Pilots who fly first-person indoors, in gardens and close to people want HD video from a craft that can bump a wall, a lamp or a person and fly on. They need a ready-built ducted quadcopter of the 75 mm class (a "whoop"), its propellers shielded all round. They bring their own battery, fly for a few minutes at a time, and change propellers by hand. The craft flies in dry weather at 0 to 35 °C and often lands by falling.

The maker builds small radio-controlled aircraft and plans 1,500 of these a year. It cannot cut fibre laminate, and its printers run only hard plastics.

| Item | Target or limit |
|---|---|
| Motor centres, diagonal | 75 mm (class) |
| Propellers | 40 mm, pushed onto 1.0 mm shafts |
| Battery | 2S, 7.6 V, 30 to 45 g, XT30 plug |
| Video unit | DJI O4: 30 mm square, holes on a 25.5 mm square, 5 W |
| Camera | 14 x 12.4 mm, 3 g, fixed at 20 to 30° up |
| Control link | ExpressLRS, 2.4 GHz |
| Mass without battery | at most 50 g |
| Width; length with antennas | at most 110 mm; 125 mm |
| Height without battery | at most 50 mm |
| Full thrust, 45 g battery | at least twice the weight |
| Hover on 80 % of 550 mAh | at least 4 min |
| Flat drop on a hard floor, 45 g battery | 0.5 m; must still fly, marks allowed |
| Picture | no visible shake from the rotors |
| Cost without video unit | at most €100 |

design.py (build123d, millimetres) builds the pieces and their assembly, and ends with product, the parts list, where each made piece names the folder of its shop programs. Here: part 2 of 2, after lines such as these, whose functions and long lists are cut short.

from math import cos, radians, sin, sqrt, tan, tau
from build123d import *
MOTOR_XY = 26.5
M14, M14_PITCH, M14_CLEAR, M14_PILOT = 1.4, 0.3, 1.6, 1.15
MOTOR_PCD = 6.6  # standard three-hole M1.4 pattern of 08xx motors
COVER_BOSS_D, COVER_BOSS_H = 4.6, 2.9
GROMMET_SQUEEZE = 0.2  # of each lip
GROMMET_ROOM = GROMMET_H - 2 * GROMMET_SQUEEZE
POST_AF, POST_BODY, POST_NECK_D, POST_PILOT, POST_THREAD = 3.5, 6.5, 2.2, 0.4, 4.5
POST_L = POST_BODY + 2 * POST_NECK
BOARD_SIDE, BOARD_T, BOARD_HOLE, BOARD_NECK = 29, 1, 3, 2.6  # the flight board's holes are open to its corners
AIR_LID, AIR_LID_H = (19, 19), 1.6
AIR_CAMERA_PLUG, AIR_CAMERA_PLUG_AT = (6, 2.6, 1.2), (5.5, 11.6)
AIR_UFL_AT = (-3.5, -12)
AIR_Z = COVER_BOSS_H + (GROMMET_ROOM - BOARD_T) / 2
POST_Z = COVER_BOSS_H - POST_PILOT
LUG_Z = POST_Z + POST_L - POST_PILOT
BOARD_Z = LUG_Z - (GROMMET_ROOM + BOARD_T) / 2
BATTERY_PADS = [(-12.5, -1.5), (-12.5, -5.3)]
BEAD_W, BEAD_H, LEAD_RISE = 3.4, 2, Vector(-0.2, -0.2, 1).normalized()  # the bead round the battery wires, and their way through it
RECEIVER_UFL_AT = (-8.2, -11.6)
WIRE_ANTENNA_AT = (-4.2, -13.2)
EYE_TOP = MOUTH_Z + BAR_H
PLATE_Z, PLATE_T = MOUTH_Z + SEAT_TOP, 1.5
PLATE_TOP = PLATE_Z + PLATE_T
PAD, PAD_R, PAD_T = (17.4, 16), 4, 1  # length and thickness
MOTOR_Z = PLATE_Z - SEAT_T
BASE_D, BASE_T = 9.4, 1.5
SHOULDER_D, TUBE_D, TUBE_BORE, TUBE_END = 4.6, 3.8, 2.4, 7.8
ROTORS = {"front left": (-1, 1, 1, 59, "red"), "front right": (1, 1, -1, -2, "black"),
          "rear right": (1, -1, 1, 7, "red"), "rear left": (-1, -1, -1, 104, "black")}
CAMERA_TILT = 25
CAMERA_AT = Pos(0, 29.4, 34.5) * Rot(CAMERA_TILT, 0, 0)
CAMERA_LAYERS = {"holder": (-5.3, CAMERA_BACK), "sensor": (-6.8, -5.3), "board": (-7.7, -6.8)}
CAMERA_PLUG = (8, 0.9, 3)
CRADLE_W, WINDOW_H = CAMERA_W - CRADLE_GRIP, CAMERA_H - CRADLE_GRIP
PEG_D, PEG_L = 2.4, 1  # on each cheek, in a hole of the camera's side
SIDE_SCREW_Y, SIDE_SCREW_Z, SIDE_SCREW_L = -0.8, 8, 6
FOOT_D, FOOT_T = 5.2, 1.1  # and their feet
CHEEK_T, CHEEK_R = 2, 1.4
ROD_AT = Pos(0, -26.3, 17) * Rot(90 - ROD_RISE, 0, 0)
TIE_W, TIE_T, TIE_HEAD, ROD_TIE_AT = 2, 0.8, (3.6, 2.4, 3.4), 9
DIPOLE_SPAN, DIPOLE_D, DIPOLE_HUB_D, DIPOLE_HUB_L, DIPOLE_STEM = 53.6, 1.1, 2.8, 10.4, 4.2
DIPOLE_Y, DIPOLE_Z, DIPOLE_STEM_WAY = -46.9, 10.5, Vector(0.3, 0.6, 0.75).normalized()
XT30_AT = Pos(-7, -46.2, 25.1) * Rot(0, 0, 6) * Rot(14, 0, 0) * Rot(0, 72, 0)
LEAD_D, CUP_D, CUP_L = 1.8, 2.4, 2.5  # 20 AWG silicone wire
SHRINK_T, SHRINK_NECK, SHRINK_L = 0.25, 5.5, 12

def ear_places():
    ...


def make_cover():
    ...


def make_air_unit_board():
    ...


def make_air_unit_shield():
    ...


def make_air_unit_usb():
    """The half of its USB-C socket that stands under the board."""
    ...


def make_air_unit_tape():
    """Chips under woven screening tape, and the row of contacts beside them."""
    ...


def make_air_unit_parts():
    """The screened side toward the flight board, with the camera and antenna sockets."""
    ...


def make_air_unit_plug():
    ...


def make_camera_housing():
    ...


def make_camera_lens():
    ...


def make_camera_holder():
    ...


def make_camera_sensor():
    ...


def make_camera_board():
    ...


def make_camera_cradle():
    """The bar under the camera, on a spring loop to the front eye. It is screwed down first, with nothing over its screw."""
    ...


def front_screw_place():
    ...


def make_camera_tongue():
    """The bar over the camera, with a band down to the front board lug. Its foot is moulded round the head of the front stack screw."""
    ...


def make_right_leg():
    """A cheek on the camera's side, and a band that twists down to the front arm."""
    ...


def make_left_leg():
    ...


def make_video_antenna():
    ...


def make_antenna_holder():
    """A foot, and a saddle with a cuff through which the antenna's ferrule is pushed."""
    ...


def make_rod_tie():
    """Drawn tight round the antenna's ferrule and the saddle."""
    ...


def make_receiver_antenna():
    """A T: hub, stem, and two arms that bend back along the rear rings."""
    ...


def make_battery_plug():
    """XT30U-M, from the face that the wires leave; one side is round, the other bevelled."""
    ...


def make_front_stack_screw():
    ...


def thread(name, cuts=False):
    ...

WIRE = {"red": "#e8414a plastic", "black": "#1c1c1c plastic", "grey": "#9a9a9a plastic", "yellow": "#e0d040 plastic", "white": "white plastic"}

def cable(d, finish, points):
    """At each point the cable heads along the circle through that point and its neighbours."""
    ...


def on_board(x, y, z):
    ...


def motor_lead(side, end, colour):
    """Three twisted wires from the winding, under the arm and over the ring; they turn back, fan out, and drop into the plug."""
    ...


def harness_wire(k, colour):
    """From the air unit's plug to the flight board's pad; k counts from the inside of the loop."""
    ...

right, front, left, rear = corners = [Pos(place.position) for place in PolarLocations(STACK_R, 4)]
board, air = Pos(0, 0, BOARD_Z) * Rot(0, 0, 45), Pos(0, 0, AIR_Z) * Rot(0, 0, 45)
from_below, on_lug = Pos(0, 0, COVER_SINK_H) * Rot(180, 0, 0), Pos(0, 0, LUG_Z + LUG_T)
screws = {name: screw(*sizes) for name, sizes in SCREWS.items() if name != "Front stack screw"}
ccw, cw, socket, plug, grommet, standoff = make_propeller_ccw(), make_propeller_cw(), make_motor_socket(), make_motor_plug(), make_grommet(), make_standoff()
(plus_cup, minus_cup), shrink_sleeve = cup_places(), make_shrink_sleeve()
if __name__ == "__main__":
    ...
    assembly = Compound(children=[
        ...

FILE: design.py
        *[place * Pos(0, 0, z - GROMMET_SQUEEZE) * grommet for z in (LUG_Z - GROMMET_ROOM, COVER_BOSS_H) for place in corners],  # Grommet
        *[place * Pos(0, 0, POST_Z + POST_L / 2) * standoff for place in (right, left, rear, front)],  # Standoff
        *[place * on_lug * screws["Stack screw"] for place in (left, rear)],  # Stack screw
        right * on_lug * screws["Stack screw"],  # Bright stack screw-1
        air * make_air_unit_board(),  # Air unit board-1
        air * make_air_unit_shield(),  # Air unit shield-1
        air * make_air_unit_usb(),  # Air unit USB shell-1
        air * make_air_unit_tape(),  # Air unit tape-1
        air * Pos(0, 0, BOARD_T) * make_air_unit_parts(),  # Air unit radio-1
        air * Pos(0, 0, BOARD_T) * make_air_unit_plug(),  # Air unit plug-1
        make_cover(),  # Bottom cover-1
        *[place * from_below * screws["Cover screw"] for place in corners],  # Cover screw
        front_screw_place() * make_front_stack_screw(),  # Front stack screw-1
        make_camera_cradle(),  # Camera cradle-1
        make_camera_tongue(),  # Camera tongue-1
        make_right_leg(),  # Right camera leg-1
        make_left_leg(),  # Left camera leg-1
        CAMERA_AT * make_camera_housing(),  # Camera housing-1
        CAMERA_AT * make_camera_lens(),  # Camera lens-1
        CAMERA_AT * make_camera_holder(),  # Camera lens holder-1
        CAMERA_AT * make_camera_sensor(),  # Camera sensor-1
        CAMERA_AT * make_camera_board(),  # Camera board-1
        *[CAMERA_AT * Pos(side * (CRADLE_W / 2 + CHEEK_T), SIDE_SCREW_Y, z) * Rot(0, side * 90, 0) * screws["Camera screw"] for side in (1, -1) for z in (-SIDE_SCREW_Z, SIDE_SCREW_Z)],  # Camera screw
        *[Pos(*ear, PLATE_TOP + FOOT_T) * screws["Leg screw"] for ear in ear_places()],  # Leg screw
        *[Pos(0, end * MOTOR_XY, EYE_TOP + FOOT_T) * screws["Mount screw"] for end in (1, -1)],  # Mount screw
        make_antenna_holder(),  # Antenna holder-1
        ROD_AT * make_video_antenna(),  # Video antenna-1
        ROD_AT * Pos(0, 0, ROD_TIE_AT) * make_rod_tie(),  # Rod cable tie-1
        Pos(0, DIPOLE_Y, DIPOLE_Z) * make_receiver_antenna(),  # Receiver antenna-1
        XT30_AT * make_battery_plug(),  # Battery plug-1
        XT30_AT * plus_cup * shrink_sleeve,  # Red shrink sleeve-1
        XT30_AT * minus_cup * shrink_sleeve,  # Black shrink sleeve-1
    ])

    copies = lambda name, count, first=1: [f"{name}-{k}" for k in range(first, first + count)]
    pair = lambda name, m: copies(name, 2, 2 * m - 1)
    fixed_part = lambda m: [f"Motor base-{m}", f"Motor stator-{m}", f"Motor winding-{m}", *pair("Bearing outer ring", m)]
    bell = lambda m: [f"Rotor flux ring-{m}", f"Bell cap-{m}", f"Motor shaft-{m}", *pair("Bearing inner ring", m)]
    prop_of = {1: "Propeller CCW-1", 2: "Propeller CW-1", 3: "Propeller CCW-2", 4: "Propeller CW-2"}
    rotors = dict(enumerate(ROTORS, 1))
    air_unit = ["Air unit board-1", "Air unit shield-1", "Air unit USB shell-1", "Air unit tape-1", "Air unit radio-1", "Air unit plug-1"]
    camera = ["Camera housing-1", "Camera lens-1", "Camera lens holder-1", "Camera sensor-1", "Camera board-1"]
    sleeves = ["Red shrink sleeve-1", "Black shrink sleeve-1"]
    above, below, lens = [0, 0, 1], [0, 0, -1], [0, cos(radians(CAMERA_TILT)), sin(radians(CAMERA_TILT))]
    put = lambda what, way=None, travel=30: {"put": what if isinstance(what, list) else [what], **({"from": list(way), "travel": travel} if way else {})}

    MOTOR = "brushless outrunner motor 0804, 14000 KV, 7.6 V 5 A, shaft 1.0, two ball bearings, balanced"
    PROPELLER = {"material": "PC", "finish": "#b9b3b0 plastic", "grams": 0.28}
    AIR_UNIT = "DJI O4 Air Unit video transmitter module, 3.7 to 13.2 V, 5 W"
    CAMERA = "DJI O4 camera module, 1/2 inch sensor"
    SLEEVE = {"bought": "heat-shrink tube 3 x 12, polyolefin", "material": "HDPE", "grams": 0.02}
    steel_screw = lambda name, what, finish="blackened steel", cuts=False: {"bought": what, "material": "steel", "finish": finish, "threads": thread(name, cuts)}
    top, under = BOARD_Z + BOARD_T, BOARD_Z
    from_pad = lambda pad: [on_board(*(Vector(*pad, top + BEAD_H / 2) + LEAD_RISE * s)) for s in (-BEAD_H / 2, BEAD_H / 2)]
    into_cup = lambda cup: [(XT30_AT * cup * Pos(0, 0, s)).position for s in (SHRINK_L + 1, SHRINK_L - 1, SHRINK_NECK, 0)]
    stem = lambda s: Vector(0, DIPOLE_Y, DIPOLE_Z) + DIPOLE_STEM_WAY * s
    air_top = AIR_Z + BOARD_T

    product = {
        "name": "AcroBee75 HD O4 Pusher, ducted FPV whoop quadcopter drone",
        "yearly": 1500,
        "balances": True,
        "pieces": {
            "Guard": {"folder": "guard", "material": "PP", "finish": "#2b2b2d plastic"},
            "Carbon plate": {"folder": "carbon_plate", "material": "aluminium 7075-T6", "finish": "#48494b anodised",
                             "threads": [{"male": False, "d": M14, "pitch": M14_PITCH, "from": [*ear, PLATE_T], "to": [*ear, 0]} for ear in ear_places()]},
            "Battery pad": {"folder": "battery_pad", "material": "rubber EPDM", "finish": "black rubber"},
            "Battery strap": {"bought": "hook-and-loop battery strap 12 x 110, free end printed in white: FINGERS AND HAIR OUT OF DUCTS. UNPLUG BEFORE TOUCHING PROPELLERS", "material": "fabric", "finish": "black fabric", "grams": 1.1, "flexible": True},
            # Each motor comes as one balanced unit, with its lead and plug
            "Motor base": {"bought": MOTOR, "material": "aluminium 7075", "finish": "black anodised", "grams": 0.28,
                           "threads": [{"male": False, "d": M14, "pitch": M14_PITCH, "from": [*tuple(p.position)[:2], 0], "to": [*tuple(p.position)[:2], -BASE_T]} for p in PolarLocations(MOTOR_PCD / 2, 3)]},
            "Motor stator": {"bought": MOTOR, "material": "electrical steel", "finish": "dark grey steel", "grams": 0.62},
            "Motor winding": {"bought": MOTOR, "material": "copper", "finish": "copper", "grams": 0.4},
            "Bearing outer ring": {"bought": MOTOR, "material": "bearing steel 100Cr6", "finish": "steel", "grams": 0.022},
            "Bearing inner ring": {"bought": MOTOR, "material": "bearing steel 100Cr6", "finish": "steel", "grams": 0.012},
            "Rotor flux ring": {"bought": MOTOR, "material": "steel and neodymium", "finish": "blackened steel", "grams": 1.1},
            "Bell cap": {"bought": MOTOR, "material": "aluminium 7075", "finish": "grey anodised", "grams": 0.17},
            "Motor shaft": {"bought": MOTOR, "material": "stainless steel 420", "finish": "stainless steel", "grams": 0.1},
            "Propeller CCW": {"bought": "three-blade propeller 40 mm, bore 1.0, smoky polycarbonate, CCW", **PROPELLER},
            "Propeller CW": {"bought": "three-blade propeller 40 mm, bore 1.0, smoky polycarbonate, CW", **PROPELLER},
            "Motor screw": steel_screw("Motor screw", "cross pan head screw M1.4 x 4, thread lock"),
            "Flight board": {"folder": "flight_board", "material": "FR4", "finish": "#d9952f plastic"},
            "Lead bead": {"bought": "polyurethane staking resin for electronics", "material": "resin", "finish": "black plastic", "grams": 0.04},
            "Battery fuse": {"bought": "surface-mount fuse 25 A, ceramic, 10.1 x 3.1 x 3.1", "material": "ceramic", "finish": "white plastic", "grams": 0.3},
            "Motor socket": {"bought": "Molex PicoBlade 53047-0310 socket, 3 pins", "material": "pa66", "finish": "white plastic", "grams": 0.08},
            "Motor plug": {"bought": "Molex PicoBlade 51021-0300 plug, 3 pins, with 45 mm of lead", "material": "pa66", "finish": "white plastic", "grams": 0.18},
            "Grommet": {"bought": "silicone damping grommet for a 3 mm board hole, 4.2 x 3", "material": "silicone", "finish": "black rubber", "grams": 0.03},
            "Standoff": {"folder": "stack_post", "material": "aluminium 6061-T6", "finish": "black anodised",
                         "threads": [{"male": False, "d": M14, "pitch": M14_PITCH, "from": [0, 0, end * POST_L / 2], "to": [0, 0, end * (POST_L / 2 - POST_THREAD)]} for end in (1, -1)]},
            "Stack screw": steel_screw("Stack screw", "cross washer head screw M1.4 x 5, black, thread lock"),
            "Bright stack screw": steel_screw("Stack screw", "cross washer head screw M1.4 x 5, nickel, thread lock", "nickel"),
            "Air unit board": {"bought": AIR_UNIT, "material": "FR4", "finish": "black plastic", "grams": 2.6},
            "Air unit shield": {"bought": AIR_UNIT, "material": "nickel silver", "finish": "nickel", "grams": 0.6},
            "Air unit USB shell": {"bought": AIR_UNIT, "material": "stainless steel 304", "finish": "nickel", "grams": 0.3},
            "Air unit tape": {"bought": AIR_UNIT, "material": "FR4", "finish": "#4a463c plastic", "grams": 0.4},
            "Air unit radio": {"bought": AIR_UNIT, "material": "nickel silver", "finish": "dark grey steel", "grams": 1.1},
            "Air unit plug": {"bought": AIR_UNIT, "material": "pa66", "finish": "white plastic", "grams": 0.2},
            "Bottom cover": {"folder": "bottom_cover", "material": "ASA", "finish": "#262626 plastic"},
            "Cover screw": steel_screw("Cover screw", "cross pan head screw M1.4 x 5, nylon patch"),
            # The tongue arches over the front lug, so this screw stands in its foot, and a nut driver turns the standoff onto it from below
            "Front stack screw": steel_screw("Front stack screw", "miniature hexagon head screw M1.4 x 6, thread lock"),
            # The mount must be soft: in TPU the camera swings at 35 to 280 Hz, under the rotors' 600 to 920 Hz; in a hard plastic it would ring with them.
            "Camera cradle": {"folder": "camera_cradle", "material": "TPU", "finish": "#1e1e1e plastic"},
            "Camera tongue": {"folder": "camera_tongue", "material": "TPU", "finish": "#1e1e1e plastic"},
            "Right camera leg": {"folder": "right_leg", "material": "TPU", "finish": "#1e1e1e plastic"},
            "Left camera leg": {"folder": "left_leg", "material": "TPU", "finish": "#1e1e1e plastic"},
            "Camera housing": {"bought": CAMERA, "material": "PC", "finish": "#303032 plastic", "grams": 1.95},
            "Camera lens": {"bought": CAMERA, "material": "glass", "finish": "black glass", "grams": 0.04},
            "Camera lens holder": {"bought": CAMERA, "material": "PC", "finish": "black plastic", "grams": 0.2},
            "Camera sensor": {"bought": CAMERA, "material": "ceramic", "finish": "#c98a45 plastic", "grams": 0.4},
            "Camera board": {"bought": CAMERA, "material": "FR4", "finish": "#b5b8a8 plastic", "grams": 0.4},
            "Camera screw": steel_screw("Camera screw", "cross pan head thread-forming screw 2 x 6", "nickel", True),
            # The plate is tapped through; its five turns of thread hold more than the plastic foot under the head
            "Leg screw": steel_screw("Leg screw", "cross washer head screw M1.4 x 3, nylon patch"),
            "Mount screw": steel_screw("Mount screw", "cross washer head thread-forming screw 1.4 x 5", cuts=True),
            "Antenna holder": {"folder": "antenna_holder", "material": "TPU", "finish": "#1e1e1e plastic"},
            "Video antenna": {"bought": "5.8 GHz rod antenna with U.FL lead", "material": "PVC", "finish": "#2a2a2a plastic", "grams": 0.8},
            "Rod cable tie": {"bought": "miniature cable tie 2 x 80, nylon, 36 N", "material": "pa66", "finish": "black plastic", "grams": 0.08, "flexible": True},
            "Receiver antenna": {"bought": "2.4 GHz T antenna with U.FL lead", "material": "PVC", "finish": "#2a2a2a plastic", "grams": 0.5},
            "Battery plug": {"bought": "XT30U-M battery plug, 15 A, with 20 AWG leads", "material": "pa66", "finish": "#f5bf3c plastic", "grams": 1.6},
            "Red shrink sleeve": {**SLEEVE, "finish": WIRE["red"]},
            "Black shrink sleeve": {**SLEEVE, "finish": WIRE["black"]},
        },
        "bodies": {"frame": ["Guard-1"], **{f"{name} rotor": [*bell(m), prop_of[m]] for m, name in rotors.items()}},
        "joins": [
            *[join for m in rotors for join in (
                [prop_of[m], f"Motor shaft-{m}", "press"], [f"Motor socket-{m}", "Flight board-1", "solder"],
                [f"Motor plug-{m}", f"Motor socket-{m}", "press"])],  # a friction lock that fingers undo
            ["Lead bead-1", "Flight board-1", "glue"],
            ["Battery fuse-1", "Flight board-1", "solder"],
            ["Camera tongue-1", "Front stack screw-1", "overmould"],
            ["Battery pad-1", "Carbon plate-1", "glue"],  # by its adhesive back
            ["Battery strap-1", "Carbon plate-1", "tie"],  # looped round the plate and shut by its hooks
            *[[one, "Battery plug-1", "press"] for one in sleeves],  # shrunk on with heat
            ["Rod cable tie-1", "Video antenna-1", "tie"], ["Rod cable tie-1", "Antenna holder-1", "tie"],
            ["Receiver antenna-1", "Guard-1", "press"],  # the eyelets pinch its jacket
        ],
        "joints": [{"name": f"{name} rotor", "type": "hinge", "on": "frame", "moves": f"{name} rotor", "at": [side * MOTOR_XY, end * MOTOR_XY, MOTOR_Z - TUBE_END / 2], "axis": [0, 0, sense]}
                   for name, (side, end, sense, *_) in ROTORS.items()],
        # 0.68 mN m per A: 3 A lasting in the propeller's draught, 5 A peak; 106,400 rpm without load, about 55,000 with the propeller
        "drives": [{"joint": f"{name} rotor", "by": [f"Motor stator-{m}", f"Rotor flux ring-{m}"], "rated": 0.002, "peak": 0.0034, "speed": 55000 * 6} for m, name in rotors.items()],
        "tools": [{"on": "Battery pad-1", "at": [0, 0, PLATE_TOP + PAD_T], "payload_kg": 0.045}],
        # Rails: VBAT 7.6 V, 6 A in hover and 21 A in bursts, from the pilot's 2S pack by the XT30 lead, with a surge diode.
        #   A 25 A fuse follows the red lead's pad. There is no switch: pulling the plug isolates, the radio disarms, and the controller watches the pack's voltage.
        #   5 V, 2 A, stepped down from VBAT. 10 V, 0.5 A lasting and 2 A in bursts, stepped up from VBAT, for the air unit.
        #   3.3 V, 0.5 A, from 5 V or from USB by a diode each, for controller, gyroscope, receiver and the four ESC controllers.
        # Each motor: its own three-phase bridge on the flight board, by three twisted wires and a keyed plug; back EMF, no encoder, no brake.
        # Air unit: by the four-wire harness, in the order of the DJI O4 plug: red 10 V, black ground, white its RX from the controller's TX, yellow its TX to the controller's RX.
        # Camera: micro-coaxial bundle from the air unit.
        # Antennas: rod to the air unit, T and plain wire to the flight board's receiver, which has a chip antenna for updates by Wi-Fi.
        # Spare, on solder pads: two serial ports and the 5 V rail.
        "cables": [
            *[wire for side, end, _, _, colour in ROTORS.values() for wire in motor_lead(side, end, colour)],
            cable(LEAD_D, WIRE["red"], [*from_pad(BATTERY_PADS[0]), (-7.8, -11.7, 18.2), (-8.1, -14.6, 21), (-8.6, -18.8, 23.8), (-8.7, -24, 25.9), (-8.1, -29, 26.5), *into_cup(plus_cup)]),
            cable(LEAD_D, WIRE["black"], [*from_pad(BATTERY_PADS[1]), (-5.2, -14.3, 18.8), (-5.6, -17.2, 22.4), (-6.4, -21.2, 26), (-7.6, -26, 29), (-8.6, -30.4, 30.5), *into_cup(minus_cup)]),
            *[harness_wire(k, colour) for k, colour in enumerate(("yellow", "white", "black", "red"))],
            cable(1, WIRE["black"], [(CAMERA_AT * Pos(-3, CAMERA_LAYERS["board"][0] - CAMERA_PLUG[1], 0)).position, (-3.4, 19, 28.9), (-5.5, 17.1, 23.7), (-4.9, 16.6, 15.7), (-8, 13.4, 11),
                                      (-11, 7.6, 8.4), (-7.9, 3.3, 7.4), (-2.6, 5.7, 7.5), (-2.2, 8.7, 7.3), on_board(*AIR_CAMERA_PLUG_AT, air_top + AIR_CAMERA_PLUG[2] + 0.5)]),
            cable(1.1, WIRE["black"], [ROD_AT.position, (0.8, -23.4, 17.4), (3.9, -19.5, 17.4), (6.2, -16.1, 15), (9.4, -11.7, 10.8), (11.3, -5.6, 8),
                                       (6.7, -1.2, 7.2), (2, -3.4, 7.1), (1.7, -8, 7.1), on_board(*AIR_UFL_AT, air_top + AIR_LID_H + 0.55)]),
            cable(0.8, WIRE["grey"], [stem(DIPOLE_STEM), stem(DIPOLE_STEM + 2), (3.3, -41.9, 20.4), (1.5, -40.5, 23.8), (-2.3, -38, 23.3), (-3.9, -34.5, 19.1), (-3.7, -27, 14.7), (-2.9, -21.5, 11.7),
                                       (-2.9, -18, 10.6), (-0.8, -15, 10.2), on_board(*RECEIVER_UFL_AT, under - 2.3)]),
            cable(0.6, WIRE["black"], [on_board(*WIRE_ANTENNA_AT, top), (5.8, -11.9, 16.5), (3, -9.7, 18.9), (1, -2, 19.5), (-0.5, 6, 19.5), (-1.5, 13, 19.5)]),
        ],
        "order": [
            put("Guard-1"),
            {"group": "flight stack", "steps": [put("Flight board-1"), put(copies("Motor socket", 4), above), put("Battery fuse-1", below),
                                                *[put(f"Grommet-{k}", [round(v) for v in place.position.normalized()], 6) for k, place in enumerate(corners, 1)]]},
            {"group": "battery lead", "steps": [put("Battery plug-1"), put(sleeves, [round(v, 3) for v in Plane(XT30_AT).y_dir], 10)]},
            put("@flight stack", below), put("@battery lead", above),  # the lead is already soldered to the board
            {"put": ["Lead bead-1"], "in_place": "poured"},
            put(copies("Standoff", 3), below), put([*copies("Stack screw", 2), "Bright stack screw-1"], above),
            put("Carbon plate-1", above), put("Battery pad-1", above),
            *[step for m in rotors for step in (put([*fixed_part(m), *bell(m)], below), put(copies("Motor screw", 3, 3 * m - 2), above))],
            put(copies("Motor plug", 4), above),
            put("Antenna holder-1", above), put("Mount screw-2", above), put("Video antenna-1", [round(v, 3) for v in Plane(ROD_AT).z_dir]), {"put": ["Rod cable tie-1"], "in_place": "tied"},
            {"put": ["Receiver antenna-1"], "in_place": "threaded"},
            put("Camera cradle-1", above), put("Mount screw-1", above),
            {"group": "tongue", "steps": [put("Front stack screw-1"), put("Camera tongue-1", above)]},  # moulded round the screw's head
            put("@tongue", above), put("Standoff-4", below), put(camera, lens),
            *[{"put": [leg], "path": [[side * 1.5 * PEG_L, 0, 0], [0, 0, 30]]} for leg, side in (("Right camera leg-1", 1), ("Left camera leg-1", -1))],
            put(copies("Camera screw", 2), (1, 0, 0)), put(copies("Camera screw", 2, 3), (-1, 0, 0)), put(copies("Leg screw", 2), above),
            {"group": "air unit", "steps": [put(air_unit), put(copies("Grommet", 4, 5), above, 6)]},
            put("@air unit", below), put("Bottom cover-1", below), put(copies("Cover screw", 4), below),
            {"put": ["Battery strap-1"], "in_place": "threaded"},
            put(list(prop_of.values()), below),
        ],
        "show": [{"move": {f"{name} rotor": turns * 360 for name in ROTORS}, "seconds": seconds, "steady": True} for turns, seconds in ((1, 1.5), (4, 1.5), (13, 3))],
        "spec": {"grams": 44, "volts": 7.6, "size": [97.5, 110, None]},
    }
